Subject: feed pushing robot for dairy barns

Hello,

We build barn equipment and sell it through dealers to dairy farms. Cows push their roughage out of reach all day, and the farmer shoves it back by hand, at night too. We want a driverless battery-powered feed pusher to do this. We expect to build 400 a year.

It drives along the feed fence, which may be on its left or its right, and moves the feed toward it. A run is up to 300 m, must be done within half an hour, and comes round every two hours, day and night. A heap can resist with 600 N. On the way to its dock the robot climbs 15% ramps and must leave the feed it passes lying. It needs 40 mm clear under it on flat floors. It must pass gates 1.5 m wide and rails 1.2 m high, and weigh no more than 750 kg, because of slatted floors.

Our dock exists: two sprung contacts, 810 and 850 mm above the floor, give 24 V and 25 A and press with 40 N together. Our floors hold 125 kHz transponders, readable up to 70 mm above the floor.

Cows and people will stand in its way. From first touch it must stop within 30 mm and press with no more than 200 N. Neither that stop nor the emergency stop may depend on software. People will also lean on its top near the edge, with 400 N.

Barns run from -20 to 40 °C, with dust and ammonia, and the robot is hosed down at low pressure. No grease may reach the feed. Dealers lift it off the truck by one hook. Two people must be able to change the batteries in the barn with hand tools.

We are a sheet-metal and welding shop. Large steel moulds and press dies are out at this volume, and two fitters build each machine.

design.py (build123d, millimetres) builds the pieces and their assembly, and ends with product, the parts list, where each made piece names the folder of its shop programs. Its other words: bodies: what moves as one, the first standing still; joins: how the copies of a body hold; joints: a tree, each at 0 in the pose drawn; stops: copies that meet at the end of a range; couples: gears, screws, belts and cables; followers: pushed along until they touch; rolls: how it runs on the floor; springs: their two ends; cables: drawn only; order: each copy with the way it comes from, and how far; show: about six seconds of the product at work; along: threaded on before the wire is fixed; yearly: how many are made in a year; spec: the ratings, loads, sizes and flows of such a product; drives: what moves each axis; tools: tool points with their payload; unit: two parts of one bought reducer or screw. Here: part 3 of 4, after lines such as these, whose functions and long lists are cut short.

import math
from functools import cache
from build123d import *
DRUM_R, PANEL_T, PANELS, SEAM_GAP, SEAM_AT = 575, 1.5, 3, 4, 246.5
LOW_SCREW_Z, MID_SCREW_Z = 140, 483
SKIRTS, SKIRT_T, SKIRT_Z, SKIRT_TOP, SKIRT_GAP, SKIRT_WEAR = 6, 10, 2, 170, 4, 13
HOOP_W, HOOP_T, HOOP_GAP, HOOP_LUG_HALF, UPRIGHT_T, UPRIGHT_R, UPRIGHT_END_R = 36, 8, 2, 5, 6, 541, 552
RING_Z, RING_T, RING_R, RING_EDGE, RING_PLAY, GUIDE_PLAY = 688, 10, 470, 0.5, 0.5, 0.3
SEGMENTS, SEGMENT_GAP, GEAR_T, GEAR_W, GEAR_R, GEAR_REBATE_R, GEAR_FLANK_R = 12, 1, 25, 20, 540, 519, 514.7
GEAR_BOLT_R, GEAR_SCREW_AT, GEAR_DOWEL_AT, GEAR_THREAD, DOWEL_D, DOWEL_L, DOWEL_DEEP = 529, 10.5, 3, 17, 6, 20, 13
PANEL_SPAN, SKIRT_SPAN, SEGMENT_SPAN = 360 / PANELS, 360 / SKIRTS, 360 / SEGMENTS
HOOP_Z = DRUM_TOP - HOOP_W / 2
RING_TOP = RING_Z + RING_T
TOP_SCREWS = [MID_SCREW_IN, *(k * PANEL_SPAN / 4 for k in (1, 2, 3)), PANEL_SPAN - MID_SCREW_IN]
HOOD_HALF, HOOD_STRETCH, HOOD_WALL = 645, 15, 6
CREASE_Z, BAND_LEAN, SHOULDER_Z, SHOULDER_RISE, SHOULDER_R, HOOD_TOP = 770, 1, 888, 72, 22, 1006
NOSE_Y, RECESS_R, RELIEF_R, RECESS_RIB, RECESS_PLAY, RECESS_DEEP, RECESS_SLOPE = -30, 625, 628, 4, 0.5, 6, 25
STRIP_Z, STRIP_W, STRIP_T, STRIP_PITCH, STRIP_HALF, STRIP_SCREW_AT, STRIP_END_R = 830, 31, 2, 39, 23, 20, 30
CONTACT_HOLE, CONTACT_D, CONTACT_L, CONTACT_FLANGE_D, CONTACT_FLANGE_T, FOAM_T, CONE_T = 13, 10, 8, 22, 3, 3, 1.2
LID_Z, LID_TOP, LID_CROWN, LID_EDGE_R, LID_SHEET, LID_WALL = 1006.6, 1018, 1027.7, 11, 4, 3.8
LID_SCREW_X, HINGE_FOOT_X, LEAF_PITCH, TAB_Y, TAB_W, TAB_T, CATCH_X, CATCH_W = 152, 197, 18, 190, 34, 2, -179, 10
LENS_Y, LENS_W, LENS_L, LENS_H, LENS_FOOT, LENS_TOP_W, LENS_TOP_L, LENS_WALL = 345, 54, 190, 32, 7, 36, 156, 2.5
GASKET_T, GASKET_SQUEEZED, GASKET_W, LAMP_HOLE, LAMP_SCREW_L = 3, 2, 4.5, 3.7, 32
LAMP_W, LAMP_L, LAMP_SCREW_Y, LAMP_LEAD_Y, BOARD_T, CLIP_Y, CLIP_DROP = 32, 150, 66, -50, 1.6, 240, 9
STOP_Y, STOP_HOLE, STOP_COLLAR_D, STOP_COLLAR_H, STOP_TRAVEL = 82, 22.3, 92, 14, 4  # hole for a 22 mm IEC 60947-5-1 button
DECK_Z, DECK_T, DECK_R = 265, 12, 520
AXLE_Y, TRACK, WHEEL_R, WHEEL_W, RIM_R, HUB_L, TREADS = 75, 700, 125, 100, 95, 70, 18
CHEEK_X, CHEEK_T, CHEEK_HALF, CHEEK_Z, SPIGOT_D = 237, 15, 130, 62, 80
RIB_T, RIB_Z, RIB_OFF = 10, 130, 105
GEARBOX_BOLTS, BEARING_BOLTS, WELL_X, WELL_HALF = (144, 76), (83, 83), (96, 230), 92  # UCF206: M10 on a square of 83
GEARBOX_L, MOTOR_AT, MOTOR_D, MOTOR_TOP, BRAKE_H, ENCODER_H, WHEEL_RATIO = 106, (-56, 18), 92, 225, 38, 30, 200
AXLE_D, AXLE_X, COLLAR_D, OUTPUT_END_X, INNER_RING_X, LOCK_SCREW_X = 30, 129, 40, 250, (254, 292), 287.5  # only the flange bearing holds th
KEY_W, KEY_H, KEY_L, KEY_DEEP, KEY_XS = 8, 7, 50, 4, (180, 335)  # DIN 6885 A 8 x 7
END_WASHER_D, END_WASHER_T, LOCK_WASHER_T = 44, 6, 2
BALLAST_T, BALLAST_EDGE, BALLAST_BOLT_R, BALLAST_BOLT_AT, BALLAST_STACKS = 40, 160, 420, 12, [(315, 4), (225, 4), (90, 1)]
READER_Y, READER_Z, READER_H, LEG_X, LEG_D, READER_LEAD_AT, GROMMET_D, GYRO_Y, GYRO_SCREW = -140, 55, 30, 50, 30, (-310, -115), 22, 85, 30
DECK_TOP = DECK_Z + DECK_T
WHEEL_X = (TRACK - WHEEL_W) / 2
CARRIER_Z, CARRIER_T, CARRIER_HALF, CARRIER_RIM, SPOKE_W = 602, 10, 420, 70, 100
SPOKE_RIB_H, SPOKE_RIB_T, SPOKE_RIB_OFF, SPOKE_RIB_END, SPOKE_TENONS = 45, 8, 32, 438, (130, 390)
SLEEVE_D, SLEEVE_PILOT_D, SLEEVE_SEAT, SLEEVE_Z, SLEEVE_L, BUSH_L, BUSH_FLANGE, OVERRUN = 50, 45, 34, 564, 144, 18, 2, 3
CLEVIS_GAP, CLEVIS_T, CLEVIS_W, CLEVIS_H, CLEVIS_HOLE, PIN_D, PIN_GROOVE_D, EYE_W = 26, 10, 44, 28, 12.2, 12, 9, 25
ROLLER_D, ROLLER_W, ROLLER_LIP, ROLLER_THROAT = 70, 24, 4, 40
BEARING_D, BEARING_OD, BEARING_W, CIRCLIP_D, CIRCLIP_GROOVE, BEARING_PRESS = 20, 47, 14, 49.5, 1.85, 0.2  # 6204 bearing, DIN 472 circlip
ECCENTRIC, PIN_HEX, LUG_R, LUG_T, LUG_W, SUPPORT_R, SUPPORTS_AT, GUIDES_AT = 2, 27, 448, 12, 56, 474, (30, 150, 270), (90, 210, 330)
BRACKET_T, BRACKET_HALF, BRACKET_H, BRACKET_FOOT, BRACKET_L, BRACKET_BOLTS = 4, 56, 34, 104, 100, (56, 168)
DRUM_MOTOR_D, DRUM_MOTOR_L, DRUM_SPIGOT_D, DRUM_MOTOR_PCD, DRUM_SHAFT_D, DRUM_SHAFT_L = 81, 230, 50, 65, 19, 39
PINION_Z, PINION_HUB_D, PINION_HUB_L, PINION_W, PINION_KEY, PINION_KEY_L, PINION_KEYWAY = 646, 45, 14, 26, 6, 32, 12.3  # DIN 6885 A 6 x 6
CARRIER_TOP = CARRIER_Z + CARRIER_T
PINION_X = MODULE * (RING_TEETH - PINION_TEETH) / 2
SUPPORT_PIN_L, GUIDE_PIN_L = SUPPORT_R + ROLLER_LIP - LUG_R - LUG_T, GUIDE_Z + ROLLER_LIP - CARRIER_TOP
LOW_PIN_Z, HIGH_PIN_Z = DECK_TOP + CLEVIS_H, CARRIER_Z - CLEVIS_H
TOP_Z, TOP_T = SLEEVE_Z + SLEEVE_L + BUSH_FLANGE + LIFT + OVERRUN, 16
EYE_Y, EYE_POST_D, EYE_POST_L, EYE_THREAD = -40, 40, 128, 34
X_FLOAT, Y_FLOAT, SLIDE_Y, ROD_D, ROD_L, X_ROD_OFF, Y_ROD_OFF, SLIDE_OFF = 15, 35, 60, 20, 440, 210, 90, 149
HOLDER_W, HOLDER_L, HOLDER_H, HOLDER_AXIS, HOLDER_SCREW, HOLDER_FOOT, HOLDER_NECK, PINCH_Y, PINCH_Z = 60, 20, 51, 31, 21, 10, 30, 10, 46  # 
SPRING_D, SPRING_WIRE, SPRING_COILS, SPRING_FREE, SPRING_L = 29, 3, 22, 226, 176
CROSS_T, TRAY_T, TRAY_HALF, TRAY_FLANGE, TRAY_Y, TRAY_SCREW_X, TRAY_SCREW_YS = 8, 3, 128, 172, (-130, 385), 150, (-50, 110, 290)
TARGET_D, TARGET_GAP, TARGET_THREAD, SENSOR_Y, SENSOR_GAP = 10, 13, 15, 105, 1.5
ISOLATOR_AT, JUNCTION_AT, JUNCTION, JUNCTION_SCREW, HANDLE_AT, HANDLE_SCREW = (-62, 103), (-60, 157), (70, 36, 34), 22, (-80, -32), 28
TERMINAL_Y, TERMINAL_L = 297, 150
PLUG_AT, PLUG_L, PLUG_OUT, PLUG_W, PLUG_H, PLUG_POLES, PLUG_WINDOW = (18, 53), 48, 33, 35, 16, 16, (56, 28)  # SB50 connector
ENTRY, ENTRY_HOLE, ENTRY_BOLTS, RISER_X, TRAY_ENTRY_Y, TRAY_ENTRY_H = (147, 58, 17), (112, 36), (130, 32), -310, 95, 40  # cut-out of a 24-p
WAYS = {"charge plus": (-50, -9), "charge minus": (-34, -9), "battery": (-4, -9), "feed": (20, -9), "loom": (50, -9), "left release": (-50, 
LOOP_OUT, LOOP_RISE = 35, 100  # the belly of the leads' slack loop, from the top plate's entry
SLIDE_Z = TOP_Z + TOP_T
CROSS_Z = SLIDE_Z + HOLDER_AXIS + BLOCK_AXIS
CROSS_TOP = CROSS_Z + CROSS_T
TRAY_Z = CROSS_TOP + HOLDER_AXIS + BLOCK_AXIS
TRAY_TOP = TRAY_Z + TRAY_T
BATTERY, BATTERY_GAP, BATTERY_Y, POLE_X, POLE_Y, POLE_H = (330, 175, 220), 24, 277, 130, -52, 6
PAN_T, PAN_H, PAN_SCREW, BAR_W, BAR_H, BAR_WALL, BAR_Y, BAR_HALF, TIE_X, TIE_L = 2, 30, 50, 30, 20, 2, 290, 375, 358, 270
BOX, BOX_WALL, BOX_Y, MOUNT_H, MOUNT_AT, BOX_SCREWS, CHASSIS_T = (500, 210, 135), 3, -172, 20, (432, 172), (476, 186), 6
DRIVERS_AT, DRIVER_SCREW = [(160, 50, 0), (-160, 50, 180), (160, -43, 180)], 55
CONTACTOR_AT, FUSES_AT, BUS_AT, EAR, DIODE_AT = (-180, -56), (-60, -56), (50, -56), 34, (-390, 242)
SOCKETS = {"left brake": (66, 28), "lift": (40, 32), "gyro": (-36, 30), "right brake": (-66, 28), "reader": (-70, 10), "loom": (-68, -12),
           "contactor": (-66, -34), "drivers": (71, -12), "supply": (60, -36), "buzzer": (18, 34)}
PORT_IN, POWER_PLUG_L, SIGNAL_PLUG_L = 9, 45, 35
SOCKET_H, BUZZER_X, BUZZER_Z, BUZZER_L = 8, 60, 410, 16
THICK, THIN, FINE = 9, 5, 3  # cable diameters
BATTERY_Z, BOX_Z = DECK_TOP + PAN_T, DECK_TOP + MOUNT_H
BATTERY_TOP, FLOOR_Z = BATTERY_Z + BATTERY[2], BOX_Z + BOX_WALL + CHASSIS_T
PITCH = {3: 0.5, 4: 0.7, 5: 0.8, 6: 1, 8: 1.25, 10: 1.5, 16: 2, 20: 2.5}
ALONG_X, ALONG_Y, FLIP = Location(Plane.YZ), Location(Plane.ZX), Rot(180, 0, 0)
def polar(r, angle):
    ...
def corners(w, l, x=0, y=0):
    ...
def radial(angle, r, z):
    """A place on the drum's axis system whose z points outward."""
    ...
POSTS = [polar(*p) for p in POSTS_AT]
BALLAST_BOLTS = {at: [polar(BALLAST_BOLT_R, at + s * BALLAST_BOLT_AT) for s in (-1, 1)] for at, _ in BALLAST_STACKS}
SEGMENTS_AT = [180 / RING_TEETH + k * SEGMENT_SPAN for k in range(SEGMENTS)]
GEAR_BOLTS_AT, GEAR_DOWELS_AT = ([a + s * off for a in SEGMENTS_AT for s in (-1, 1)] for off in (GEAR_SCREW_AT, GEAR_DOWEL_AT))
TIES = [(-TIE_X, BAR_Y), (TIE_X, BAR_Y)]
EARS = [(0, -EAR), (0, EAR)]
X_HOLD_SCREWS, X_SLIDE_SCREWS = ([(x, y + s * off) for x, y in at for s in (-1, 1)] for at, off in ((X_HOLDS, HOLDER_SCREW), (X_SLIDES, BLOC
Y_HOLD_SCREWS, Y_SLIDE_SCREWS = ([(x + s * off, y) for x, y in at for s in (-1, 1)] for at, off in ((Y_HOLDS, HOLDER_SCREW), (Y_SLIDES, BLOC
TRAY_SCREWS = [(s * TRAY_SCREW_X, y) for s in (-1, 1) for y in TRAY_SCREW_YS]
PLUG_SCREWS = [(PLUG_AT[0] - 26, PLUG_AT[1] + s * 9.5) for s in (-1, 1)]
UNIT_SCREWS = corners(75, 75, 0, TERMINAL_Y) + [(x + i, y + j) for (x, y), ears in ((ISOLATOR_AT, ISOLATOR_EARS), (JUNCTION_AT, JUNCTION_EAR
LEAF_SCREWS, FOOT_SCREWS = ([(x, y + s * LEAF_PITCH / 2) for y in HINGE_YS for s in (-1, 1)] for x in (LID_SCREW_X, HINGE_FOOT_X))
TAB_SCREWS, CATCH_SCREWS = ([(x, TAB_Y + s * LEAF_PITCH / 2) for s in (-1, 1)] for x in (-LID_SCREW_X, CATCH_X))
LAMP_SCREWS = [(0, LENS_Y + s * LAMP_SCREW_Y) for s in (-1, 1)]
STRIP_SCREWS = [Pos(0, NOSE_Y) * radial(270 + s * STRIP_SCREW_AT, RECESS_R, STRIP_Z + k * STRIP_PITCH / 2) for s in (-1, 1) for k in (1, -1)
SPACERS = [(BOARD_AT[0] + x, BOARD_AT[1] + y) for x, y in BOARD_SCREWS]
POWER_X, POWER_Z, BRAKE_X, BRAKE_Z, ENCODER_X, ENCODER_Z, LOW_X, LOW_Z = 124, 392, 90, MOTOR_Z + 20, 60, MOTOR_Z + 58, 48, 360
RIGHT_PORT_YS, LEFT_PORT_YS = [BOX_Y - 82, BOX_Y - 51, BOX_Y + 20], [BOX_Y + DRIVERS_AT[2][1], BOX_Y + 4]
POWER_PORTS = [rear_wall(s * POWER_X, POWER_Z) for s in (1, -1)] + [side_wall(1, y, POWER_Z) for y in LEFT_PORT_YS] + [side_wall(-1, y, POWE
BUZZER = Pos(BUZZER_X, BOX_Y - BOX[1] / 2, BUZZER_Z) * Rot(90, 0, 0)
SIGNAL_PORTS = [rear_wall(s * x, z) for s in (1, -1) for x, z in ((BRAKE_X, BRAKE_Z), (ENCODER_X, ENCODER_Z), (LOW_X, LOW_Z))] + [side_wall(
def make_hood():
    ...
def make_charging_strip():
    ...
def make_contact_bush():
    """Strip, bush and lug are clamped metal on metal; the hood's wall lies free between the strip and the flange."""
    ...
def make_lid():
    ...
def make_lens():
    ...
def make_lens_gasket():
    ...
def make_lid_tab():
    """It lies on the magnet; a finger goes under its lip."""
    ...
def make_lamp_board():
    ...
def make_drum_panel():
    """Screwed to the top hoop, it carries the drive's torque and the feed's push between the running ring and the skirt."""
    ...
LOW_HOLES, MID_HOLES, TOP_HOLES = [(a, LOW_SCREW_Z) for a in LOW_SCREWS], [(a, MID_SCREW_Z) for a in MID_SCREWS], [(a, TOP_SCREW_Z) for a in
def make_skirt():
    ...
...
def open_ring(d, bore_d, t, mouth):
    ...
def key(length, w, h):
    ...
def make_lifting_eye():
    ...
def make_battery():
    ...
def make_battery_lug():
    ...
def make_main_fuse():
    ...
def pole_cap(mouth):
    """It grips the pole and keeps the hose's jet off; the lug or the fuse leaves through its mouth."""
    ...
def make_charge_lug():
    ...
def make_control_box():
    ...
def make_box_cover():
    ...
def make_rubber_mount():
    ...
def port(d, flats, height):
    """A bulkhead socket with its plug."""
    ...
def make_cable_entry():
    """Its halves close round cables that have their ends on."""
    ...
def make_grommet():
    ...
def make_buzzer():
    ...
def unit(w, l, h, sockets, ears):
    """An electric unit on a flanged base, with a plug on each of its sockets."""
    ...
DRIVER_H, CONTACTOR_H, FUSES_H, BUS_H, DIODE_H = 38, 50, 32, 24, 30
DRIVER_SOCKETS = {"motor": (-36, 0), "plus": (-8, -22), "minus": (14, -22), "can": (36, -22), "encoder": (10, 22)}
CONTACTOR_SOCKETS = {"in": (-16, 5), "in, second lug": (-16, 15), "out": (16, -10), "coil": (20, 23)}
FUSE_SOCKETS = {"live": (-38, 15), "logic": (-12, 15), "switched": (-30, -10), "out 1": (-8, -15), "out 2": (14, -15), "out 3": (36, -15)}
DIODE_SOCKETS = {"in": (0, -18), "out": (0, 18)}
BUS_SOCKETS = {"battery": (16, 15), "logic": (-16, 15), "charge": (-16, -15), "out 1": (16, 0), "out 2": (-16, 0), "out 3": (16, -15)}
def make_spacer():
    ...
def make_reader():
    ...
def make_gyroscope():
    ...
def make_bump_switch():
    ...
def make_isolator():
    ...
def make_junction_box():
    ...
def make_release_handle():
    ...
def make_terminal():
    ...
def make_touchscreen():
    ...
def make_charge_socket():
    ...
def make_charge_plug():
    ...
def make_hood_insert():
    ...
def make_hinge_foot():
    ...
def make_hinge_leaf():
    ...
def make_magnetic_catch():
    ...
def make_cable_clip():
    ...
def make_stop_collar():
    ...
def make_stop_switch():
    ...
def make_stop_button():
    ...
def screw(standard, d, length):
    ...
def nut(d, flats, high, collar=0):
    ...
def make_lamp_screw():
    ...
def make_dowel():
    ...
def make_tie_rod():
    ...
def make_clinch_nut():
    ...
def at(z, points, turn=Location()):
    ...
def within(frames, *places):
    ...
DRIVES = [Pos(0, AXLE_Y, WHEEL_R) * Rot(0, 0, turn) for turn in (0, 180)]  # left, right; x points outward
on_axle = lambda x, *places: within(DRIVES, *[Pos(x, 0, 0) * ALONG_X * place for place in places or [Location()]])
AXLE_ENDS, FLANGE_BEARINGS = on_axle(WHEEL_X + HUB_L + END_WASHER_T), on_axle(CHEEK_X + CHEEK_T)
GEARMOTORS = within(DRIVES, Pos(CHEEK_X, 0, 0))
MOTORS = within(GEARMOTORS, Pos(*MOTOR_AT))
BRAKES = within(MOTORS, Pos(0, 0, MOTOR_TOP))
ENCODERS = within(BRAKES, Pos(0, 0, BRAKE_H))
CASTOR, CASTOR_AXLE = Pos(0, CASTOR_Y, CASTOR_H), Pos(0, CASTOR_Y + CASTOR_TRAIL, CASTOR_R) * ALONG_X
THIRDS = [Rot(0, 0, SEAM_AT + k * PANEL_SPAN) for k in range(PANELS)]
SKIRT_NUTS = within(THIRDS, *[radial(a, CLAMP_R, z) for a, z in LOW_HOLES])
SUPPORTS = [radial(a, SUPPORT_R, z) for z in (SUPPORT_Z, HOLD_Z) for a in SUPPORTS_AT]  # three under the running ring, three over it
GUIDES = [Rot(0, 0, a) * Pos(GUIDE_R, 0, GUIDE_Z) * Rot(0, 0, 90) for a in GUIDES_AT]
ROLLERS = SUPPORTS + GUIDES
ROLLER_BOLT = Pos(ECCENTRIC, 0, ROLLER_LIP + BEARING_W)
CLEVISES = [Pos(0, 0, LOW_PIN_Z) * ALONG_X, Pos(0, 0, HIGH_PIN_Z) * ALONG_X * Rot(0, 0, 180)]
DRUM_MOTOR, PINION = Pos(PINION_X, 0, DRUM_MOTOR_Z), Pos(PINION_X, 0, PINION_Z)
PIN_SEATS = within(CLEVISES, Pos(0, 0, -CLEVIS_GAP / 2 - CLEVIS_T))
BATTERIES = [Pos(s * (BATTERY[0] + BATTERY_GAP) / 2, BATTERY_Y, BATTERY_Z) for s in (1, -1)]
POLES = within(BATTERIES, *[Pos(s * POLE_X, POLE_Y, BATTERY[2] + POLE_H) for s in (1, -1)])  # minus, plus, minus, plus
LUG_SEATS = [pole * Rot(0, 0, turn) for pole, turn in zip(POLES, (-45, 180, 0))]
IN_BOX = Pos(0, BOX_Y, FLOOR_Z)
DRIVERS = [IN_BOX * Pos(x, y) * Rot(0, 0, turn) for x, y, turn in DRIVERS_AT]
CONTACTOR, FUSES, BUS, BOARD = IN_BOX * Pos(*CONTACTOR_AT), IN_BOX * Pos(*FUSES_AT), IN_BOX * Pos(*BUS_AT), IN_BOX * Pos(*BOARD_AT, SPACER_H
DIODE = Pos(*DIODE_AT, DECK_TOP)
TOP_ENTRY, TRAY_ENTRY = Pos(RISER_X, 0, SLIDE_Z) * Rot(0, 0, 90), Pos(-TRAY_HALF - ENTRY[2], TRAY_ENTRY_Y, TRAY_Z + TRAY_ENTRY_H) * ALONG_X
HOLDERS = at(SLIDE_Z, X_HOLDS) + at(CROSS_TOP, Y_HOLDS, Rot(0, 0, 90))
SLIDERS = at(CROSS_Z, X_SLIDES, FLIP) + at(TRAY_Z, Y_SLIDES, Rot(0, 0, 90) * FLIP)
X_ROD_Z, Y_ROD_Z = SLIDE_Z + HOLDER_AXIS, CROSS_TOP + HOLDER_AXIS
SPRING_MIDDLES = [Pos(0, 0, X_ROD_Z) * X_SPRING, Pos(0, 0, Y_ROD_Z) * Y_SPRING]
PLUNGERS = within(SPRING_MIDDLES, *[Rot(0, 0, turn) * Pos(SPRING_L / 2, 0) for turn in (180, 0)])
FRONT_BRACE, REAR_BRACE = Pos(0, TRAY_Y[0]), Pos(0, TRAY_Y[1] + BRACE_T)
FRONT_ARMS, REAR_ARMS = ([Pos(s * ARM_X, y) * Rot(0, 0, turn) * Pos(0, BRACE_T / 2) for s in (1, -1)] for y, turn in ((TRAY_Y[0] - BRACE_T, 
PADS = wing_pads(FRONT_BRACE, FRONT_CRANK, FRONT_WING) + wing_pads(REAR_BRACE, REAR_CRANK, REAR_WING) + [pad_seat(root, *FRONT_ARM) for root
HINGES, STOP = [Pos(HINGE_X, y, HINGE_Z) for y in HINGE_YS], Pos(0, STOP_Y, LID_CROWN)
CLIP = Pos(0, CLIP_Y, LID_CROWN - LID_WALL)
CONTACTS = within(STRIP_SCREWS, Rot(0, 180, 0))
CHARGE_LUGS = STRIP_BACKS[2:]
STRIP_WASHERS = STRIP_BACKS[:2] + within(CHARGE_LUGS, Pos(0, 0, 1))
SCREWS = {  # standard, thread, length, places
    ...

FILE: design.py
    "Gear screw": ("ISO4762", 6, 25, at(RING_TOP, [polar(GEAR_BOLT_R, a) for a in GEAR_BOLTS_AT])),
    "Skirt screw": ("ISO7380", 8, 16, within(THIRDS, *[radial(a, DRUM_R, z) for a, z in LOW_HOLES])),
    "Panel screw": ("ISO7380", 8, 20, within(THIRDS, *[radial(a, DRUM_R, z) for a, z in MID_HOLES])),
    "Hoop screw": ("ISO7380", 8, 16, within(THIRDS, *[radial(a, DRUM_R, z) for a, z in TOP_HOLES])),
    "Eye post bolt": ("ISO4017", 20, 40, [Pos(0, EYE_Y, TOP_Z) * FLIP]),
    "Rod block screw": ("ISO4762", 6, 20, at(SLIDE_Z + HOLDER_FOOT, X_HOLD_SCREWS) + at(CROSS_TOP + HOLDER_FOOT, Y_HOLD_SCREWS)),

    "Rod clamp screw": ("ISO4762", 5, 25, within(HOLDERS, Pos(0, PINCH_Y, PINCH_Z) * ALONG_Y)),
    "Slide block screw": ("ISO4762", 8, 20, at(CROSS_TOP, X_SLIDE_SCREWS) + at(TRAY_TOP, Y_SLIDE_SCREWS)),
    "Target screw": ("ISO4762", 6, 25, [Pos(0, SENSOR_Y, TOP_Z) * FLIP]),
    "Entry screw": ("ISO4762", 5, 30, within([TOP_ENTRY * Pos(0, 0, ENTRY[2]), TRAY_ENTRY * FLIP], *at(0, corners(*ENTRY_BOLTS)))),
    "Terminal screw": ("ISO4762", 4, 10, at(TRAY_Z, UNIT_SCREWS, FLIP)),
    "Plug screw": ("ISO4762", 3, 25, at(TRAY_TOP + PLUG_H, PLUG_SCREWS)),
    "Hood screw": ("ISO7380", 6, 16, at(HOOD_TOP + 1.6, TRAY_SCREWS)),
    "Strip screw": ("ISO7380", 5, 25, within(STRIP_SCREWS, Pos(0, 0, STRIP_T))),
    "Hinge screw": ("ISO7380", 4, 10, at(HOOD_TOP + 3, FOOT_SCREWS)),
    "Catch screw": ("ISO7380", 4, 14, at(HOOD_TOP - HOOD_WALL, CATCH_SCREWS, FLIP)),
    "Lid screw": ("ISO7380", 4, 12, at(LID_TOP + 3, LEAF_SCREWS) + at(LID_TOP + TAB_T, TAB_SCREWS)),
}


def placed(piece, places):
    return [place * piece for place in places]


def screws(name):
    return placed(screw(*SCREWS[name][:3]), SCREWS[name][3])


if __name__ == "__main__":
    assembly = Compound(children=[
        Pos(0, 0, DECK_Z) * make_deck(),  # Deck-1
        *placed(make_cheek(), on_axle(CHEEK_X)),  # Cheek
        *placed(make_rib(), within(DRIVES, Pos(0, -RIB_OFF, DECK_Z - WHEEL_R) * Rot(90, 0, 0))),  # Rib
        CASTOR * make_castor_pad(),  # Castor pad-1
        *placed(make_clevis_lug(), within(CLEVISES, Pos(0, 0, CLEVIS_GAP / 2), Pos(0, 0, -CLEVIS_GAP / 2 - CLEVIS_T))),  # Clevis lug
        *placed(make_ballast_plate(), [Rot(0, 0, a) * Pos(0, 0, DECK_Z - (k + 1) * BALLAST_T) for a, n in BALLAST_STACKS for k in range(n)]),  # Ballast plate
        *screws("Front ballast bolt"),  # Front ballast bolt
        *screws("Rear ballast bolt"),  # Rear ballast bolt
        *placed(nut(16, 24, 14.8, 4.8), [p for a, n in BALLAST_STACKS for p in at(DECK_Z - n * BALLAST_T, BALLAST_BOLTS[a], FLIP)]),  # Ballast nut
        *placed(make_wheel_gearmotor(), GEARMOTORS),  # Wheel gearmotor
        *placed(make_wheel_motor_rotor(), MOTORS),  # Wheel motor rotor
        *placed(make_gearbox_output(), on_axle(CHEEK_X)),  # Gearbox output
        *placed(make_wheel_brake(), BRAKES),  # Wheel brake
        *placed(make_wheel_encoder(), ENCODERS),  # Wheel encoder
        *screws("Gearbox bolt"),  # Gearbox bolt
        *screws("Brake screw"),  # Brake screw
        *screws("Encoder screw"),  # Encoder screw
        *placed(make_flange_bearing(), FLANGE_BEARINGS),  # Flange bearing
        *placed(make_flange_bearing_ring(), FLANGE_BEARINGS),  # Flange bearing ring
        *screws("Bearing set screw"),  # Bearing set screw
        *screws("Bearing bolt"),  # Bearing bolt
        *placed(make_axle(), on_axle(AXLE_X)),  # Axle
        *placed(key(KEY_L, KEY_W, KEY_H), within(DRIVES, *[Pos(x, 0, AXLE_D / 2 - KEY_DEEP) for x in KEY_XS])),  # Axle key
        *placed(make_wheel_rim(), on_axle(WHEEL_X)),  # Wheel rim
        *placed(make_tyre(), on_axle(WHEEL_X)),  # Tyre
        *placed(make_end_washer(), within(AXLE_ENDS + SCREWS["Post bolt"][3], FLIP)),  # End washer
        *placed(tube(16.6, 10.7, LOCK_WASHER_T), AXLE_ENDS),  # Lock washer
        *screws("Axle bolt"),  # Axle bolt
        CASTOR * make_castor_plate(),  # Castor plate-1
        CASTOR * make_castor_fork(),  # Castor fork-1
        CASTOR_AXLE * make_castor_wheel(),  # Castor wheel-1
        CASTOR_AXLE * make_castor_tyre(),  # Castor tyre-1
        *screws("Castor bolt"),  # Castor bolt
        Pos(0, READER_Y, READER_Z) * make_reader(),  # Transponder reader-1
        *placed(make_reader_leg(), at(READER_Z + READER_H, [(-LEG_X, READER_Y), (LEG_X, READER_Y)])),  # Reader leg
        *screws("Reader screw"),  # Reader screw
        Pos(0, GYRO_Y, DECK_TOP) * make_gyroscope(),  # Gyroscope-1
        *screws("Gyroscope screw"),  # Gyroscope screw
        *placed(make_post(), at(DECK_TOP, POSTS)),  # Post
        *screws("Post bolt"),  # Post bolt
        Pos(0, BATTERY_Y, DECK_TOP) * Rot(0, 0, 90) * make_battery_tray(),  # Battery tray-1
        *screws("Tray screw"),  # Tray screw
        *placed(make_battery(), BATTERIES),  # Battery
        Pos(0, BAR_Y, BATTERY_TOP + BAR_H / 2) * make_battery_bar(),  # Battery bar-1
        *placed(make_tie_rod(), at(DECK_Z + TIE_L, TIES)),  # Tie rod
        *placed(nut(8, 13, 6.8, 2.4), at(BATTERY_TOP + BAR_H, TIES)),  # Tie nut
        *placed(make_battery_lug(), LUG_SEATS),  # Battery lug
        *placed(pole_cap(12.4), LUG_SEATS),  # Pole cap
        POLES[3] * Rot(0, 0, -135) * make_main_fuse(),  # Main fuse-1
        POLES[3] * Rot(0, 0, -135) * pole_cap(20.4),  # Fuse cap-1
        *screws("Pole bolt"),  # Pole bolt
        DIODE * unit(50, 58, DIODE_H, DIODE_SOCKETS.values(), EARS),  # Charge diode-1
        *screws("Diode screw"),  # Diode screw
        *placed(make_rubber_mount(), at(DECK_TOP, corners(*MOUNT_AT, 0, BOX_Y))),  # Rubber mount
        Pos(0, BOX_Y, BOX_Z) * make_control_box(),  # Control box-1
        Pos(0, BOX_Y, BOX_Z + BOX[2]) * make_box_cover(),  # Box cover-1
        *screws("Cover screw"),  # Cover screw
        IN_BOX * Pos(0, 0, -CHASSIS_T) * make_mounting_plate(),  # Mounting plate-1
        *screws("Box screw"),  # Box screw
        *placed(unit(96, 76, DRIVER_H, DRIVER_SOCKETS.values(), [(-DRIVER_SCREW, 0), (DRIVER_SCREW, 0)]), DRIVERS),  # Motor driver
        CONTACTOR * unit(60, 58, CONTACTOR_H, CONTACTOR_SOCKETS.values(), EARS),  # Main contactor-1
        FUSES * unit(100, 58, FUSES_H, FUSE_SOCKETS.values(), EARS),  # Fuse block-1
        BUS * unit(52, 58, BUS_H, BUS_SOCKETS.values(), EARS),  # Minus bar-1
        *screws("Unit screw"),  # Unit screw
        *placed(make_spacer(), within([IN_BOX], *at(0, SPACERS))),  # Board spacer
        BOARD * make_control_board(),  # Control board-1
        *screws("Board screw"),  # Board screw
        *placed(port(20, 24, POWER_PLUG_L), POWER_PORTS),  # Power socket
        *placed(nut(20, 24, 5), within(POWER_PORTS, Pos(0, 0, -BOX_WALL) * FLIP)),  # Power socket nut
        *placed(port(12, 15, SIGNAL_PLUG_L), SIGNAL_PORTS),  # Signal socket
        *placed(nut(12, 15, 5), within(SIGNAL_PORTS, Pos(0, 0, -BOX_WALL) * FLIP)),  # Signal socket nut
        Pos(*READER_LEAD_AT, DECK_TOP) * make_grommet(),  # Grommet-1
        BUZZER * make_buzzer(),  # Buzzer-1
        BUZZER * Pos(0, 0, -BOX_WALL) * FLIP * nut(22, 27, 6),  # Buzzer nut-1
        Pos(0, 0, LOW_PIN_Z) * make_actuator(),  # Lift actuator-1
        Pos(0, 0, HIGH_PIN_Z) * make_actuator_rod(),  # Actuator rod-1
        *placed(make_clevis_pin(), PIN_SEATS),  # Clevis pin
        *placed(open_ring(18.5, PIN_GROOVE_D, 1.1, 7.6), within(PIN_SEATS, Pos(0, 0, PIN_GRIP + 0.05))),  # Pin clip
        Pos(0, 0, CARRIER_Z) * make_carrier(),  # Carrier-1
        *placed(make_spoke_rib(), [Rot(0, 0, a) * Pos(0, SPOKE_RIB_OFF + SPOKE_RIB_T, CARRIER_TOP) * Rot(90, 0, 0) for a in SUPPORTS_AT]),  # Spoke rib
        *placed(make_guide_sleeve(), at(SLEEVE_Z, POSTS)),  # Guide sleeve
        *placed(make_guide_bush(), at(SLEEVE_Z, POSTS) + at(SLEEVE_Z + SLEEVE_L, POSTS, FLIP)),  # Guide bush
        *placed(make_roller_lug(), within(SUPPORTS[:3], Pos(ECCENTRIC, 0, LUG_R - SUPPORT_R))),  # Roller lug
        *placed(make_support_pin(), within(SUPPORTS, Pos(0, 0, ROLLER_LIP - SUPPORT_PIN_L))),  # Support pin
        *placed(make_guide_pin(), within(GUIDES, Pos(0, 0, ROLLER_LIP - GUIDE_PIN_L))),  # Guide pin
        *placed(make_drum_roller(), ROLLERS),  # Drum roller
        *placed(bearing_ring(28.6, BEARING_D), within(ROLLERS, Pos(0, 0, ROLLER_LIP))),  # Bearing inner ring
        *placed(bearing_ring(BEARING_OD, 28.7), within(ROLLERS, Pos(0, 0, ROLLER_LIP))),  # Bearing outer ring
        *placed(open_ring(CIRCLIP_D, 41, 1.75, 8), within(ROLLERS, Pos(0, 0, ROLLER_LIP + BEARING_W + 0.05))),  # Circlip
        *placed(tube(30, 10.5, 2.5), within(ROLLERS, ROLLER_BOLT)),  # Roller washer
        *screws("Support bolt"),  # Support bolt
        *screws("Guide bolt"),  # Guide bolt
        Pos(PINION_X, 0, CARRIER_TOP) * Rot(0, 0, 90) * make_motor_bracket(),  # Motor bracket-1
        *placed(tube(16, 8.4, 1.6), at(CARRIER_TOP + BRACKET_T, corners(*BRACKET_BOLTS, PINION_X))),  # Bracket washer
        *screws("Bracket bolt"),  # Bracket bolt
        DRUM_MOTOR * make_drum_gearmotor(),  # Drum gearmotor-1
        DRUM_MOTOR * make_drum_motor_shaft(),  # Drum motor shaft-1
        *screws("Drum motor screw"),  # Drum motor screw
        PINION * Pos(DRUM_SHAFT_D / 2 - 3.5, 0, DRUM_SHAFT_L / 2) * ALONG_X * Rot(0, 0, 90) * key(PINION_KEY_L, PINION_KEY, PINION_KEY),  # Pinion key-1
        PINION * make_pinion(),  # Pinion-1
        *screws("Pinion screw"),  # Pinion screw
        *placed(make_running_ring(), within(THIRDS, Pos(0, 0, RING_Z) * Rot(0, 0, PANEL_SPAN / 2))),  # Running ring
        *placed(make_upright(), within(THIRDS, Pos(0, UPRIGHT_T / 2, 0) * Rot(90, 0, 0))),  # Upright
        *placed(make_hoop(), within(THIRDS, Pos(0, 0, HOOP_Z))),  # Hoop
        *placed(make_hoop_lug(), within(THIRDS, Pos(0, 0, MID_SCREW_Z))),  # Hoop lug
        *placed(make_middle_hoop(), within(THIRDS, Pos(0, 0, MID_SCREW_Z))),  # Middle hoop
        *placed(make_skirt_clamp(), THIRDS),  # Skirt clamp
        *placed(make_ring_gear(), [Pos(0, 0, RING_Z - GEAR_T) * Rot(0, 0, a) for a in SEGMENTS_AT]),  # Ring gear
        *placed(make_dowel(), at(RING_TOP - DOWEL_L, [polar(GEAR_BOLT_R, a) for a in GEAR_DOWELS_AT])),  # Gear dowel
        *screws("Gear screw"),  # Gear screw
        *placed(make_skirt(), [Rot(0, 0, SEAM_AT + k * SKIRT_SPAN) for k in range(SKIRTS)]),  # Skirt
        *placed(make_skirt_nut(), SKIRT_NUTS),  # Skirt nut
        *placed(make_drum_panel(), THIRDS),  # Drum panel
        *screws("Skirt screw"),  # Skirt screw
        *screws("Panel screw"),  # Panel screw
        *screws("Hoop screw"),  # Hoop screw
        Pos(0, 0, TOP_Z) * make_top_plate(),  # Top plate-1
        Pos(0, EYE_Y, SLIDE_Z) * make_eye_post(),  # Eye post-1
        Pos(0, EYE_Y, SLIDE_Z + EYE_POST_L) * make_lifting_eye(),  # Lifting eye-1
        *screws("Eye post bolt"),  # Eye post bolt
        *placed(make_cable_entry(), [TOP_ENTRY, TRAY_ENTRY]),  # Cable entry
        *screws("Entry screw"),  # Entry screw
        *placed(nut(5, 8, 4.7, 1.5), within([TRAY_ENTRY], *at(ENTRY[2] + TRAY_T, corners(*ENTRY_BOLTS)))),  # Entry nut
        Pos(0, SENSOR_Y, SLIDE_Z) * make_bump_target(),  # Bump target-1
        *screws("Target screw"),  # Target screw
        *placed(make_rod_block(), HOLDERS),  # Rod block
        *screws("Rod block screw"),  # Rod block screw
        *screws("Rod clamp screw"),  # Rod clamp screw
        *placed(make_slide_rod(), [Pos(0, SLIDE_Y + s * X_ROD_OFF, X_ROD_Z) * ALONG_X for s in (-1, 1)] + [Pos(s * Y_ROD_OFF, SLIDE_Y, Y_ROD_Z) * ALONG_Y for s in (-1, 1)]),  # Slide rod
        *placed(make_slide_block(), SLIDERS),  # Slide block
        *screws("Slide block screw"),  # Slide block screw
        *placed(make_centring_spring(), within(SPRING_MIDDLES, Pos(-SPRING_L / 2, 0) * ALONG_X)),  # Centring spring
        *placed(make_spring_plunger(), PLUNGERS),  # Spring plunger
        Pos(0, 0, CROSS_Z) * make_cross_plate(),  # Cross plate-1
        Pos(0, 0, TRAY_Z) * make_hood_tray(),  # Hood tray-1
        FRONT_BRACE * make_front_brace(),  # Front brace-1
        REAR_BRACE * make_rear_brace(),  # Rear brace-1
        *placed(make_front_arm(), within(FRONT_ARMS, Rot(90, 0, 0))),  # Front arm
        *placed(make_rear_arm(), within(REAR_ARMS, Rot(90, 0, 0))),  # Rear arm
        *placed(make_hood_pad(), PADS),  # Hood pad
        *placed(make_clinch_nut(), at(HOOD_TOP - HOOD_WALL - TRAY_T, TRAY_SCREWS, FLIP)),  # Clinch nut
        Pos(0, SENSOR_Y, TRAY_TOP) * make_bump_switch(),  # Bump switch-1
        Pos(0, SENSOR_Y, TRAY_Z) * FLIP * nut(12, 17, 4),  # Switch nut-1
        Pos(*JUNCTION_AT, TRAY_TOP) * make_junction_box(),  # Junction box-1
        Pos(*HANDLE_AT, TRAY_TOP) * make_release_handle(),  # Release handle-1
        Pos(*ISOLATOR_AT, TRAY_TOP) * make_isolator(),  # Isolator-1
        Pos(0, TERMINAL_Y, TRAY_TOP) * make_terminal(),  # Terminal-1
        Pos(0, TERMINAL_Y, TRAY_TOP + 58) * make_touchscreen(),  # Touchscreen-1
        *screws("Terminal screw"),  # Terminal screw
        Pos(*PLUG_AT, TRAY_TOP) * make_charge_socket(),  # Charge socket-1
        Pos(*PLUG_AT, TRAY_TOP) * make_charge_plug(),  # Charge plug-1
        *screws("Plug screw"),  # Plug screw
        *placed(nut(3, 5.5, 2.4, 1.6), at(TRAY_Z, PLUG_SCREWS, FLIP)),  # Plug nut
        Location() * make_hood(),  # Hood-1
        *placed(make_hood_insert(), at(HOOD_TOP - HOOD_WALL, FOOT_SCREWS)),  # Hood insert
        *placed(tube(12, 6.4, 1.6), at(HOOD_TOP, TRAY_SCREWS)),  # Hood washer
        *screws("Hood screw"),  # Hood screw
        *placed(make_charging_strip(), [Pos(0, NOSE_Y, STRIP_Z + STRIP_PITCH / 2), Pos(0, NOSE_Y, STRIP_Z - STRIP_PITCH / 2) * Rot(0, 180, 0)]),  # Charging strip
        *screws("Strip screw"),  # Strip screw
        *placed(make_contact_bush(), CONTACTS),  # Contact bush
        *placed(tube(CONTACT_FLANGE_D, CONTACT_D, FOAM_T), within(CONTACTS, Pos(0, 0, CONTACT_L - FOAM_T))),  # Foam washer
        *placed(tube(11, 5.3, CONE_T), STRIP_WASHERS),  # Strip washer
        *placed(make_charge_lug(), CHARGE_LUGS),  # Charge lug
        *placed(nut(5, 8, 4.7, 1.5), within(STRIP_WASHERS, Pos(0, 0, CONE_T))),  # Strip nut
        *placed(make_hinge_foot(), HINGES),  # Hinge foot
        *placed(make_hinge_leaf(), HINGES),  # Hinge leaf
        *screws("Hinge screw"),  # Hinge screw
        *screws("Lid screw"),  # Lid screw
        *placed(nut(4, 7, 3.2, 1.8), at(LID_TOP - LID_WALL, LEAF_SCREWS + TAB_SCREWS, FLIP)),  # Lock nut
        Pos(CATCH_X, TAB_Y, HOOD_TOP) * make_magnetic_catch(),  # Magnetic catch-1
        *screws("Catch screw"),  # Catch screw
        Location() * make_lid(),  # Lid-1
        Pos(0, TAB_Y, LID_TOP) * make_lid_tab(),  # Lid tab-1
        Pos(0, LENS_Y, LID_CROWN) * make_lamp_board(),  # Lamp board-1
        Pos(0, LENS_Y, LID_CROWN) * make_lens_gasket(),  # Lens gasket-1
        Pos(0, LENS_Y, LID_CROWN + GASKET_SQUEEZED) * make_lens(),  # Lens-1
        *placed(make_lamp_screw(), at(LID_CROWN - LID_WALL, LAMP_SCREWS, FLIP)),  # Lamp screw
        CLIP * make_cable_clip(),  # Cable clip-1
        STOP * make_stop_collar(),  # Stop collar-1
        STOP * make_stop_switch(),  # Stop switch-1
        STOP * make_stop_button(),  # Stop button-1
        Pos(0, STOP_Y, LID_CROWN - LID_WALL) * FLIP * nut(22, 27, 6),  # Stop nut-1
    ])


# Cables

def run(body, d, *points):
    """A cable's way on one body: straight from corner to corner, with bends of three and a half diameters."""
    points = [Vector(p) for p in points]
    ways = [(b - a).normalized() for a, b in zip(points, points[1:])]
    through = [(points[0], ways[0])]
    for corner, before, after in zip(points[1:], ways, ways[1:]):
        leg = 3.5 * d * math.tan(math.radians(before.get_angle(after)) / 2)
        through += [(corner - before * leg, before), (corner + after * leg, after)]
    return [[body, [round(v, 2) for v in p], [round(v, 3) for v in way]] for p, way in through + [(points[-1], ways[-1])]]


def cable(d, colour, *runs):
    return {"d": d, "finish": f"{colour} rubber", "through": [point for part in runs for point in part]}


def spot(place, x=0, y=0, z=0):
    return (place * Pos(x, y, z)).position


def above(point, z):
    return Vector(point.X, point.Y, z)


def jumper(d, colour, start, end, height):
    return cable(d, colour, run("chassis", d, start, above(start, FLOOR_Z + height), above(end, FLOOR_Z + height), end))


driver = lambda k, name: spot(DRIVERS[k], *DRIVER_SOCKETS[name], DRIVER_H)
contactor = lambda name: spot(CONTACTOR, *CONTACTOR_SOCKETS[name], CONTACTOR_H)
fuses = lambda name: spot(FUSES, *FUSE_SOCKETS[name], FUSES_H)
diode = lambda name: spot(DIODE, *DIODE_SOCKETS[name], DIODE_H)
bus = lambda name: spot(BUS, *BUS_SOCKETS[name], BUS_H)
socket = lambda name, pin=0: spot(BOARD, SOCKETS[name][0] + pin, SOCKETS[name][1], BOARD_T + SOCKET_H)
dive = lambda end, z: (above(end, z), end)
terminal = lambda x, z: (x, TERMINAL_Y - TERMINAL_L / 2, TRAY_TOP + z)


def inside(d, colour, place, *points):
    """From a bulkhead socket to a unit in the control box."""
    return cable(d, colour, run("chassis", d, spot(place, z=-PORT_IN), *points))


def plugged(d, place, *points):
    """From the plug on a bulkhead socket, outward."""
    return run("chassis", d, spot(place, z=POWER_PLUG_L if d == THICK else SIGNAL_PLUG_L), *points)

def wheel_cables(k, side):
    s, power, brake, encoder = 1 - 2 * k, spot(MOTORS[k], POWER_X - CHEEK_X - MOTOR_AT[0], -22, 227), spot(BRAKES[k], -50, 0, 20), spot(ENCODERS[k], -32, 0, 20)
    return [cable(THICK, "orange", plugged(THICK, POWER_PORTS[k], *dive(power, POWER_Z))), inside(THICK, "orange", POWER_PORTS[k], *dive(driver(k, "motor"), POWER_Z)),
            cable(THIN, "black", plugged(THIN, SIGNAL_PORTS[3 * k], (s * BRAKE_X, brake.Y, BRAKE_Z), brake)),
            inside(THIN, "black", SIGNAL_PORTS[3 * k], (s * BRAKE_X, -84, BRAKE_Z), *dive(socket(f"{side} brake"), BRAKE_Z)),
            cable(THIN, "grey", plugged(THIN, SIGNAL_PORTS[3 * k + 1], (s * ENCODER_X, encoder.Y, ENCODER_Z), encoder)),
            inside(THIN, "grey", SIGNAL_PORTS[3 * k + 1], (s * ENCODER_X, driver(k, "encoder").Y, ENCODER_Z), *dive(driver(k, "encoder"), ENCODER_Z))]


def rise(name, z):
    """Up from that height through a window of the carrier and the top plate's cable entry."""
    way = spot(TOP_ENTRY, *WAYS[name], ENTRY[2] + 5)
    return above(way, z), way


def into_tray(name, *points, bend=THICK):
    """Round a slack loop, and through the tray's cable entry."""
    belly = spot(TOP_ENTRY, *WAYS[name], ENTRY[2]) + Vector(-LOOP_OUT, 0, LOOP_RISE)
    return [["chassis", [round(v, 2) for v in belly], [0, 0, 1]], *run("hood", bend, spot(TRAY_ENTRY, *WAYS[name], -5), *points)]


in_tray = lambda name, x: spot(TRAY_ENTRY, *WAYS[name], x + TRAY_HALF + ENTRY[2])


def to_charge_socket(name):
    start = in_tray(name, -105)
    return into_tray(name, start, (PLUG_AT[0] - PLUG_L - 25, start.Y, POLE_Z), (PLUG_AT[0] - PLUG_L, start.Y, POLE_Z))


def to_strip(pole, lug):
    """From the charge plug through the tray's window, and forward under the brace."""
    x, y, wide, high = PLUG_AT[0] + PLUG_OUT, PLUG_AT[1] + pole * PLUG_POLES / 2, TRAY_HALF + 48 + pole * PLUG_POLES / 2, TRAY_Z + PLUG_WINDOW[1]
    return run("hood", THICK, (x, y, POLE_Z), (x + 15, y, POLE_Z), (x + 55, y, high), (wide, y, high), (wide, -20, high), (wide, -90, TRAY_Z - 20), (wide, -200, TRAY_Z - 20), spot(lug, 0, 14, 110), spot(lug, 0, 14, 16))


def release_cable(k, name, *points):
    corner = in_tray(name, HANDLE_AT[0] + 12 * k - 6)
    start = spot(BRAKES[k], RELEASE_R, 0, BRAKE_H)
    return cable(THIN, "black", run("chassis", BOWDEN_BEND, start, above(start, Vector(points[0]).Z), *points), into_tray(name, corner, (corner.X, HANDLE_AT[1] + 40, corner.Z), bend=BOWDEN_BEND))


def stop_lead(off):
    """One channel of the stop button: a slack loop beside the hinges, then into the junction box."""
    x, y, high, low = 45 - off, JUNCTION_AT[1] + 10 - off, TRAY_TOP + 48, TRAY_TOP + 20
    return cable(FINE, "yellow", run("lid", FINE, (7.5, STOP_Y - off, LID_CROWN - 40), (50, STOP_Y - off, LID_CROWN - 40), (72 - off, STOP_Y - off, LID_CROWN - 25), (72 - off, -40, LID_CROWN - 25)),
                 run("hood", FINE, (x, 130, high), (x, y, high), (15, y, high), (-10, y, low), (JUNCTION_END, y, low)))


FUSE, MINUS_END, BOWDEN_BEND = POLES[3] * Rot(0, 0, -135), spot(POLES[0] * Rot(0, 0, -45), 28, 0, 6.5), 9
FUSE_END, FUSE_SIDE, POLE_Z, JUNCTION_END = spot(FUSE, 44, 0, 11), spot(FUSE, 34, -12, 11), TRAY_TOP + PLUG_H / 2, JUNCTION_AT[0] + JUNCTION[0] / 2
BUMP_PLUG = Vector(0, SENSOR_Y + 14, TRAY_TOP + 29)

# Rails:
#   24 V battery, two 12 V 110 Ah AGM blocks, 10 mm2 leads: 50 A fuse on the plus pole, isolator, main contactor; the minus pole goes to the minus bar.
#   24 V charge, 25 A, 10 mm2 leads: strips, the hood's plug, charge diode, main fuse. It joins ahead of the isolator and needs no coil, so an open isolator
#     leaves the robot dead on its dock, a flat battery takes charge, and the strips carry no battery voltage. The board sees the dock by the charging voltage.
#   24 V drives, after the contactor, from the fuse block: 15 A each to two wheel drivers and the drum driver.
#   24 V logic, ahead of the contactor, 7.5 A in the fuse block: the board's 5 V converter (0.5 A), its relays, the buzzer, and by relay K6 the lift (3 A).
#   24 V auxiliary, 0.7 A, from the board's relay K5, which opens under 22 V: terminal, reader, gyroscope and bump switch.
#   24 V safe, 1.2 A, through two force-guided relays in series on the board: contactor coil (0.3 A), brakes (0.4 A each), K6's coil, the drivers' enable inputs.
# Stops:
#   Each of the bump switch's two tested outputs runs through one contact of the stop button to one of these relays, by the junction box and the loom,
#   with no software in the way. The controller reads both relays' break contacts and the contactor's mirror contact, and won't start if one has stuck.
#   Zener clamps let the brakes fall in 20 ms. The release handle opens both by Bowden cables, so that a dead robot can be pushed.
# Loads:
#   Wheel motors and their encoders: each its own driver, by an orange and a grey lead. Brakes: the board's two brake switches, black leads.
#   Drum motor with its Hall pulses: the drum driver, by an orange lead with a loop for the lift. Lift actuator: the board's two reversing relays.
#   Drivers, reader, gyroscope and terminal share the board's CAN bus, with a TVS array at each of its four sockets. The lamp plugs into the terminal. The buzzer has a switch on the board.
# Every lead parts at the box's wall, each socket with a key of its own, and is laid into the split cable entries with its ends on.
# A lead with several cores is one cable, and its plug is part of the unit that it ends on
CABLES = [
    cable(THICK, "red", run("chassis", THICK, spot(POLES[1], -28, 0, 6.5), spot(POLES[2], 28, 0, 6.5))),
    cable(THICK, "red", run("chassis", THICK, FUSE_END, FUSE_END + Vector(-22, -22, 0), (-365, 20, FUSE_END.Z), *rise("battery", FUSE_END.Z)), into_tray("battery", in_tray("battery", ISOLATOR_AT[0] - 32))),
    cable(THICK, "red", plugged(THICK, POWER_PORTS[5], (-330, RIGHT_PORT_YS[1], POWER_Z), (-330, RIGHT_PORT_YS[1], 452), (-262, 20, 490), *rise("feed", 570)), into_tray("feed", in_tray("feed", ISOLATOR_AT[0] - 32))),
    inside(THICK, "red", POWER_PORTS[5], *dive(contactor("in"), POWER_Z)),
    cable(THICK, "black", plugged(THICK, POWER_PORTS[3], (335, LEFT_PORT_YS[1], POWER_Z), (335, LEFT_PORT_YS[1] + 60, POWER_Z), (365, 60, POWER_Z + 80), MINUS_END + Vector(25, -25, 0), MINUS_END)),
    inside(THICK, "black", POWER_PORTS[3], (150, LEFT_PORT_YS[1], POWER_Z), *dive(bus("battery"), POWER_Z)),
    cable(THICK, "red", run("chassis", THICK, *dive(diode("out"), FUSE_SIDE.Z)[::-1], FUSE_SIDE)),
    cable(THICK, "red", run("chassis", THICK, *dive(diode("in"), 480)[::-1], (DIODE_AT[0], -75, 480), *rise("charge plus", 520)), to_charge_socket("charge plus")),
    cable(THICK, "black", plugged(THICK, POWER_PORTS[4], (-330, RIGHT_PORT_YS[0], POWER_Z), (-330, RIGHT_PORT_YS[0], 465), (-272, -34, 520), *rise("charge minus", 575)), to_charge_socket("charge minus")),
    inside(THICK, "black", POWER_PORTS[4], (-20, RIGHT_PORT_YS[0], POWER_Z), *dive(bus("charge"), POWER_Z)),
    cable(THICK, "red", to_strip(-1, CHARGE_LUGS[0])),
    cable(THICK, "black", to_strip(1, CHARGE_LUGS[1])),
    cable(THICK, "grey", plugged(THICK, POWER_PORTS[6], (-345, RIGHT_PORT_YS[2], POWER_Z), (-345, 50, 430), *rise("loom", 570)), into_tray("loom", in_tray("loom", JUNCTION_END - JUNCTION[0]))),
    inside(THICK, "grey", POWER_PORTS[6], (-160, RIGHT_PORT_YS[2], POWER_Z), *dive(socket("loom"), POWER_Z)),
    *wheel_cables(0, "left"),
    *wheel_cables(1, "right"),
    release_cable(0, "left release", (60, -80, 545), (RISER_X - 9, -90, 545), *rise("left release", 590)),
    release_cable(1, "right release", *rise("right release", 440)),
    cable(THICK, "orange", plugged(THICK, POWER_PORTS[2], (400, LEFT_PORT_YS[0], POWER_Z), (420, -150, POWER_Z), (420, -150, POWER_Z - 35)),
          run("carrier", THICK, spot(DRUM_MOTOR, z=-DRUM_MOTOR_L - 50), spot(DRUM_MOTOR, z=-DRUM_MOTOR_L))),
    inside(THICK, "orange", POWER_PORTS[2], *dive(driver(2, "motor"), POWER_Z)),
    cable(THIN, "black", plugged(THIN, SIGNAL_PORTS[2], (LOW_X, 70, LOW_Z), (25, 70, LOW_Z))),
    inside(THIN, "black", SIGNAL_PORTS[2], *dive(socket("lift"), LOW_Z)),
    cable(THIN, "grey", plugged(THIN, SIGNAL_PORTS[5], (-LOW_X, -20, LOW_Z), (-LOW_X, 30, DECK_TOP + 14), (-LOW_X, GYRO_Y, DECK_TOP + 14), (-25, GYRO_Y, DECK_TOP + 14))),
    inside(THIN, "grey", SIGNAL_PORTS[5], (-LOW_X, -84, LOW_Z), *dive(socket("gyro"), LOW_Z)),
    cable(THIN, "grey", plugged(THIN, SIGNAL_PORTS[6], (*READER_LEAD_AT, LOW_Z), (*READER_LEAD_AT, 220), (-120, READER_LEAD_AT[1], 220), (-120, READER_LEAD_AT[1], 70), (-75, READER_LEAD_AT[1], 70))),
    inside(THIN, "grey", SIGNAL_PORTS[6], (-110, READER_LEAD_AT[1], LOW_Z), *dive(socket("reader"), LOW_Z)),
    jumper(THICK, "red", contactor("in, second lug"), fuses("live"), 85),
    jumper(THICK, "red", contactor("out"), fuses("switched"), 85),
    *[jumper(THIN, "red", fuses(f"out {k + 1}"), driver(n, "plus"), height) for k, (n, height) in enumerate(zip((1, 0, 2), (72, 79, 72)))],
    *[jumper(THIN, "black", bus(f"out {k + 1}"), driver(n, "minus"), height) for k, (n, height) in enumerate(zip((0, 1, 2), (60, 66, 60)))],
    jumper(FINE, "red", fuses("logic"), socket("supply", -2.5), 50),
    jumper(FINE, "black", bus("logic"), socket("supply", 2.5), 44),
    jumper(FINE, "blue", socket("contactor"), contactor("coil"), 65),
    *[jumper(FINE, "violet", socket("drivers", 6 * (1 - k)), driver(k, "can"), height) for k, height in enumerate((90, 114, 100))],
    *[cable(FINE, colour, run("chassis", FINE, spot(BUZZER, 2 * pin, 0, -BUZZER_L), spot(BUZZER, 2 * pin, 0, -BUZZER_L - 20), *dive(socket("buzzer", pin), BUZZER_Z))) for colour, pin in (("red", -2), ("black", 2))],
    cable(FINE, "grey", run("hood", FINE, BUMP_PLUG, (0, JUNCTION_AT[1] - 10, BUMP_PLUG.Z), (JUNCTION_END, JUNCTION_AT[1] - 10, BUMP_PLUG.Z))),
    cable(THIN, "grey", run("hood", THIN, (JUNCTION_AT[0], JUNCTION_AT[1] + JUNCTION[1] / 2, TRAY_TOP + 20), terminal(JUNCTION_AT[0], 20))),
    *[stop_lead(off) for off in (-3, 3)],
    *[cable(FINE, colour, run("lid", FINE, (off, LENS_Y + LAMP_LEAD_Y, LID_CROWN), spot(CLIP, off, LENS_Y + LAMP_LEAD_Y - CLIP_Y, -CLIP_DROP), spot(CLIP, off, -25, -CLIP_DROP),
                              (86 + off, 140, LID_CROWN - 20), (86 + off, -50, LID_CROWN - 20)), run("hood", FINE, (78 + off, 170, TRAY_TOP + 48), terminal(78 + off, 48)))
      for colour, off in (("red", -2.1), ("black", 2.1))],
]


# Lists of copies

def some(name, *numbers):
    return [f"{name}-{n}" for n in numbers]


def span(name, first, last):
    return some(name, *range(first, last + 1))


def every(*names):
    return [copy for name in names for copy in span(name, 1, len(SCREWS[name][3]))]


def put(copies, way=None, travel=0):
    return {"put": [copies] if isinstance(copies, str) else copies, **({"from": [round(v, 4) for v in way], "travel": travel} if way else {})}


def along(copies, places, travel, rise=0):
    """Each copy comes down its own axis, after a drop by rise; those that lie alike go in one step."""
    ways = {}
    for copy, place in zip(copies, places):
        ways.setdefault(tuple(round(v, 4) + 0.0 for v in place.z_axis.direction), []).append(copy)
    return [{"put": alike, "path": [[travel * v for v in way], [0, 0, rise]]} if rise else put(alike, way, travel) for way, alike in ways.items()]


def driven(name, first=1, last=None):
    _, _, length, places = SCREWS[name]
    return along(every(name)[first - 1:last], places[first - 1:last], length + 4)


def group(name, steps, way, travel):
    return [{"group": name, "steps": steps}, put("@" + name, way, travel)]


def made(material, finish, *names, **more):
    return {name: {"folder": name.lower().replace(" ", "_"), "material": material, "finish": finish, **more} for name in names}


def bought(what, finish, material, grams=None, threads=(), **more):
    return {"bought": what, "finish": finish, "material": material, **({"grams": grams} if grams else {}), **({"threads": list(threads)} if threads else {}), **more}


def thread(d, start, end, male=False, pitch=None):
    return {"male": male, "d": d, "pitch": pitch or PITCH[d], "from": list(start), "to": list(end)}


def tapped(d, points, z0, z1, male=False, pitch=None):
    return [thread(d, (x, y, z0), (x, y, z1), male, pitch) for x, y in points]


TOP, BELOW, LEFT, RIGHT, REAR, FRONT, CENTRE = (0, 0, 1), (0, 0, -1), (1, 0, 0), (-1, 0, 0), (0, 1, 0), (0, -1, 0), [(0, 0)]
STEEL, STAINLESS, ZINC, PAINT, BLACK = "mild steel S235", "stainless steel 304", "zinc steel", "dark grey paint", "black plastic"
WHEEL_DRIVE = "hypoid gearbox 200:1 with brushless motor 24 V 165 W 3100 rpm, hollow shaft 30, double-lip seals"
DRUM_DRIVE, ACTUATOR = "planetary gearbox 50:1 with brushless motor 24 V 192 W 3000 rpm", "linear actuator 24 V 70 W 2500 N, stroke 70, self-locking, with end switches"
CASTOR_UNIT, WHEEL_UNIT, HINGE_UNIT = "heavy-duty swivel castor 200 x 50, elastic tyre, sealed bearings, 500 kg", "drive wheel 250 x 100, profiled tyre, keyed bore 30", "offset torque hinge 1.5 N m with a stop"
BOX_UNIT, TERMINAL_UNIT, STOP_UNIT = "die-cast enclosure 500 x 210 x 140 IP66 with gasket, drilled", "touchscreen computer 7 inch 24 V 10 W with radio", "emergency stop switch 22 mm, latching, two break contacts, with guard collar"
ROLLER_NAMES = span("Drum roller", 1, len(ROLLERS))
ROLLER_BODIES = [f"{kind} roller {k}" for kind in ("support", "hold-down", "guide") for k in (1, 2, 3)]
ROLLER_PINS = span("Support pin", 1, len(SUPPORTS)) + span("Guide pin", 1, len(GUIDES))
PUSHERS, PLUNGER_BEDS = some("Slide block", 2, 4, 7, 8), [("chassis", "Top plate-1", X_FLOAT)] * 2 + [("cross slide", "Cross plate-1", Y_FLOAT)] * 2
ROD_ENDS = [(1, 3), (2, 4), (5, 6), (7, 8)]
HOOD_FRAME = ["Front brace-1", "Rear brace-1", *some("Front arm", 1, 2), *some("Rear arm", 1, 2)]
outward = lambda angle: (*polar(1, angle), 0)


def wheel_body(k):
    return [copy for name in ("Gearbox output", "Flange bearing ring", "Axle", "Wheel rim", "Tyre", "End washer", "Lock washer", "Axle bolt") for copy in some(name, k)] + \
           [copy for name in ("Axle key", "Bearing set screw") for copy in some(name, 2 * k - 1, 2 * k)]


def drive_steps(k, out):
    inward = tuple(-v for v in out)
    return [{"group": f"gearmotor {k}", "steps": [put([f"Wheel gearmotor-{k}", f"Wheel motor rotor-{k}", f"Gearbox output-{k}"]), put(f"Wheel brake-{k}", TOP, 70), *driven("Brake screw", 3 * k - 2, 3 * k),
                                                  put(f"Wheel encoder-{k}", TOP, 40), *driven("Encoder screw", 2 * k - 1, 2 * k)]},
            {"put": [f"@gearmotor {k}"], "path": [[26 * v for v in inward], [0, 0, 260]]}, *driven("Gearbox bolt", 4 * k - 3, 4 * k),
            *group(f"axle {k}", [put(f"Axle-{k}"), put([f"Flange bearing-{k}", f"Flange bearing ring-{k}"], inward, 180), *driven("Bearing set screw", 2 * k - 1, 2 * k), put(some("Axle key", 2 * k - 1, 2 * k), TOP, 15)], out, 170),
            *driven("Bearing bolt", 4 * k - 3, 4 * k), put([f"Wheel rim-{k}", f"Tyre-{k}"], out, 120), *[put(f"{name}-{k}", out, 50) for name in ("End washer", "Lock washer")], *driven("Axle bolt", k, k)]


def roller_steps(k):
    way, (bolt, n) = tuple(ROLLERS[k].z_axis.direction), ("Support bolt", k + 1) if k < len(SUPPORTS) else ("Guide bolt", k + 1 - len(SUPPORTS))
    return [*group(ROLLER_BODIES[k], [put(ROLLER_NAMES[k]), put([f"Bearing inner ring-{k + 1}", f"Bearing outer ring-{k + 1}"], way, 30), put(f"Circlip-{k + 1}", way, 12), put(ROLLER_PINS[k], [-v for v in way], 30)], way if k < 3 else TOP, 100),
            put(f"Roller washer-{k + 1}", way, 15), *driven(bolt, n, n)]


def panel_steps(k):
    """The skirts are pushed on their nuts; the panel comes with its middle hoop."""
    middle = SEAM_AT + (k + 0.5) * PANEL_SPAN
    return [*[put(f"Skirt-{n + 1}", outward(SEAM_AT + (n + 0.5) * SKIRT_SPAN), 40) for n in (2 * k, 2 * k + 1)],
            *group(f"panel {k + 1}", [put(f"Drum panel-{k + 1}"), put(f"Middle hoop-{k + 1}", outward(middle + 180), 320), *driven("Panel screw", 3 * k + 2, 3 * k + 2)], outward(middle), 60),
            *driven("Skirt screw", 6 * k + 1, 6 * k + 6), *[step for n in (3 * k + 1, 3 * k + 3) for step in driven("Panel screw", n, n)],
            *driven("Hoop screw", len(TOP_SCREWS) * k + 1, len(TOP_SCREWS) * (k + 1))]


def slide_steps(k):
    """A rod with its two slide blocks and rod blocks; the second rod of each pair has the spring, and is tightened last, with the slide run to and fro."""
    ways = (RIGHT, LEFT) if k < 2 else (FRONT, REAR)
    steps = [put(f"Slide rod-{k + 1}")]
    if k % 2:
        steps += [put(f"Centring spring-{k // 2 + 1}", ways[0], 320), *[put(f"Spring plunger-{k + n}", way, 140) for n, way in enumerate(ways)]]
    for n, way in zip(ROD_ENDS[k], ways):
        steps += [put(f"{name}-{n}", way, 140) for name in ("Slide block", "Rod block")] + driven("Rod clamp screw", n, n)
    return group(f"slide rod {k + 1}", steps, TOP, 60)


def hinge(name, on, moves, place, axis, **more):
    return {"name": name, "type": "hinge", "on": on, "moves": moves, "at": list(place), "axis": list(axis), **more}


def slide(name, on, moves, place, axis, travel, **more):
    return {"name": name, "type": "slide", "on": on, "moves": moves, "at": list(place), "axis": list(axis), "range": travel, **more}


product = {
    "name": "Feed pushing barn robot",
    "yearly": 400,
    "pieces": {
        **made("HDPE", "#00a482 plastic", "Hood"),
        **made("ABS", "#33383f plastic", "Lid"),
        **made("PC", "white plastic", "Lens"),
        **made("foam", "light grey rubber", "Lens gasket"),
        **made("rubber NR", "black rubber", "Skirt"),
        **made(STAINLESS, "stainless steel", "Drum panel", "Charging strip", "Hoop", "Middle hoop", "Hoop lug", "Skirt clamp", "Upright", "Running ring", "Pinion", "Post", "Support pin", "Guide pin", "Centring spring"),
        **made("stainless steel 430", "black paint", "Lid tab"),
        **made(STEEL, PAINT, "Deck", "Cheek", "Rib", "Castor pad", "Clevis lug", "Ballast plate", "Carrier", "Spoke rib", "Guide sleeve", "Roller lug", "Hood tray", "Front brace", "Rear brace", "Front arm", "Rear arm"),
        **made(STEEL, ZINC, "End washer", "Battery tray", "Battery bar", "Mounting plate", "Motor bracket", "Cross plate", "Bump target", "Eye post"),
        **made("structural steel S355", ZINC, "Top plate"),
        **made("steel C45", ZINC, "Axle"),
        **made("acetal (POM)", BLACK, "Ring gear", "Drum roller", "Spring plunger", "Reader leg"),
        **made("brass C360", "tin", "Contact bush"),
        **made("FR4", "green plastic", "Control board", "Lamp board"),
        **{name: {"bought": f"{standard} M{d}x{length}", "finish": "stainless steel" if standard != "ISO4017" else ZINC} for name, (standard, d, length, _) in SCREWS.items()},
        **{name: {"bought": size} for name, size in [("Ballast nut", "ISO7040 M16"), ("Tie rod", f"ROD M8x{TIE_L}"), ("Tie nut", "ISO7040 M8"), ("Entry nut", "ISO7040 M5"), ("Strip nut", "ISO7040 M5"), ("Lock nut", "ISO10511 M4"), ("Plug nut", "ISO10511 M3"), ("Gear dowel", f"ISO2338 {DOWEL_D}x{DOWEL_L}"), ("Clinch nut", "CLINCH M6"),
                                                     ("Lamp screw", f"TAPPING 3.5x{LAMP_SCREW_L}"), ("Bracket washer", "ISO7089 M8"), ("Hood washer", "ISO7089 M6"), ("Pin clip", "DIN6799 9"), ("Bearing inner ring", "BEARING 6204"), ("Bearing outer ring", "BEARING 6204")]},
        "Wheel gearmotor": bought(WHEEL_DRIVE, "#55606b paint", "aluminium", 7400, [thread(10, (0, y, z), (-16, y, z)) for y, z in corners(*GEARBOX_BOLTS)] + tapped(4, [(MOTOR_AT[0] + x, MOTOR_AT[1] + y) for x, y in BRAKE_SCREWS], MOTOR_TOP, MOTOR_TOP - 10)),
        "Wheel motor rotor": bought(WHEEL_DRIVE, "steel", "steel", 900),
        "Gearbox output": bought(WHEEL_DRIVE, "steel", "steel", 1400),
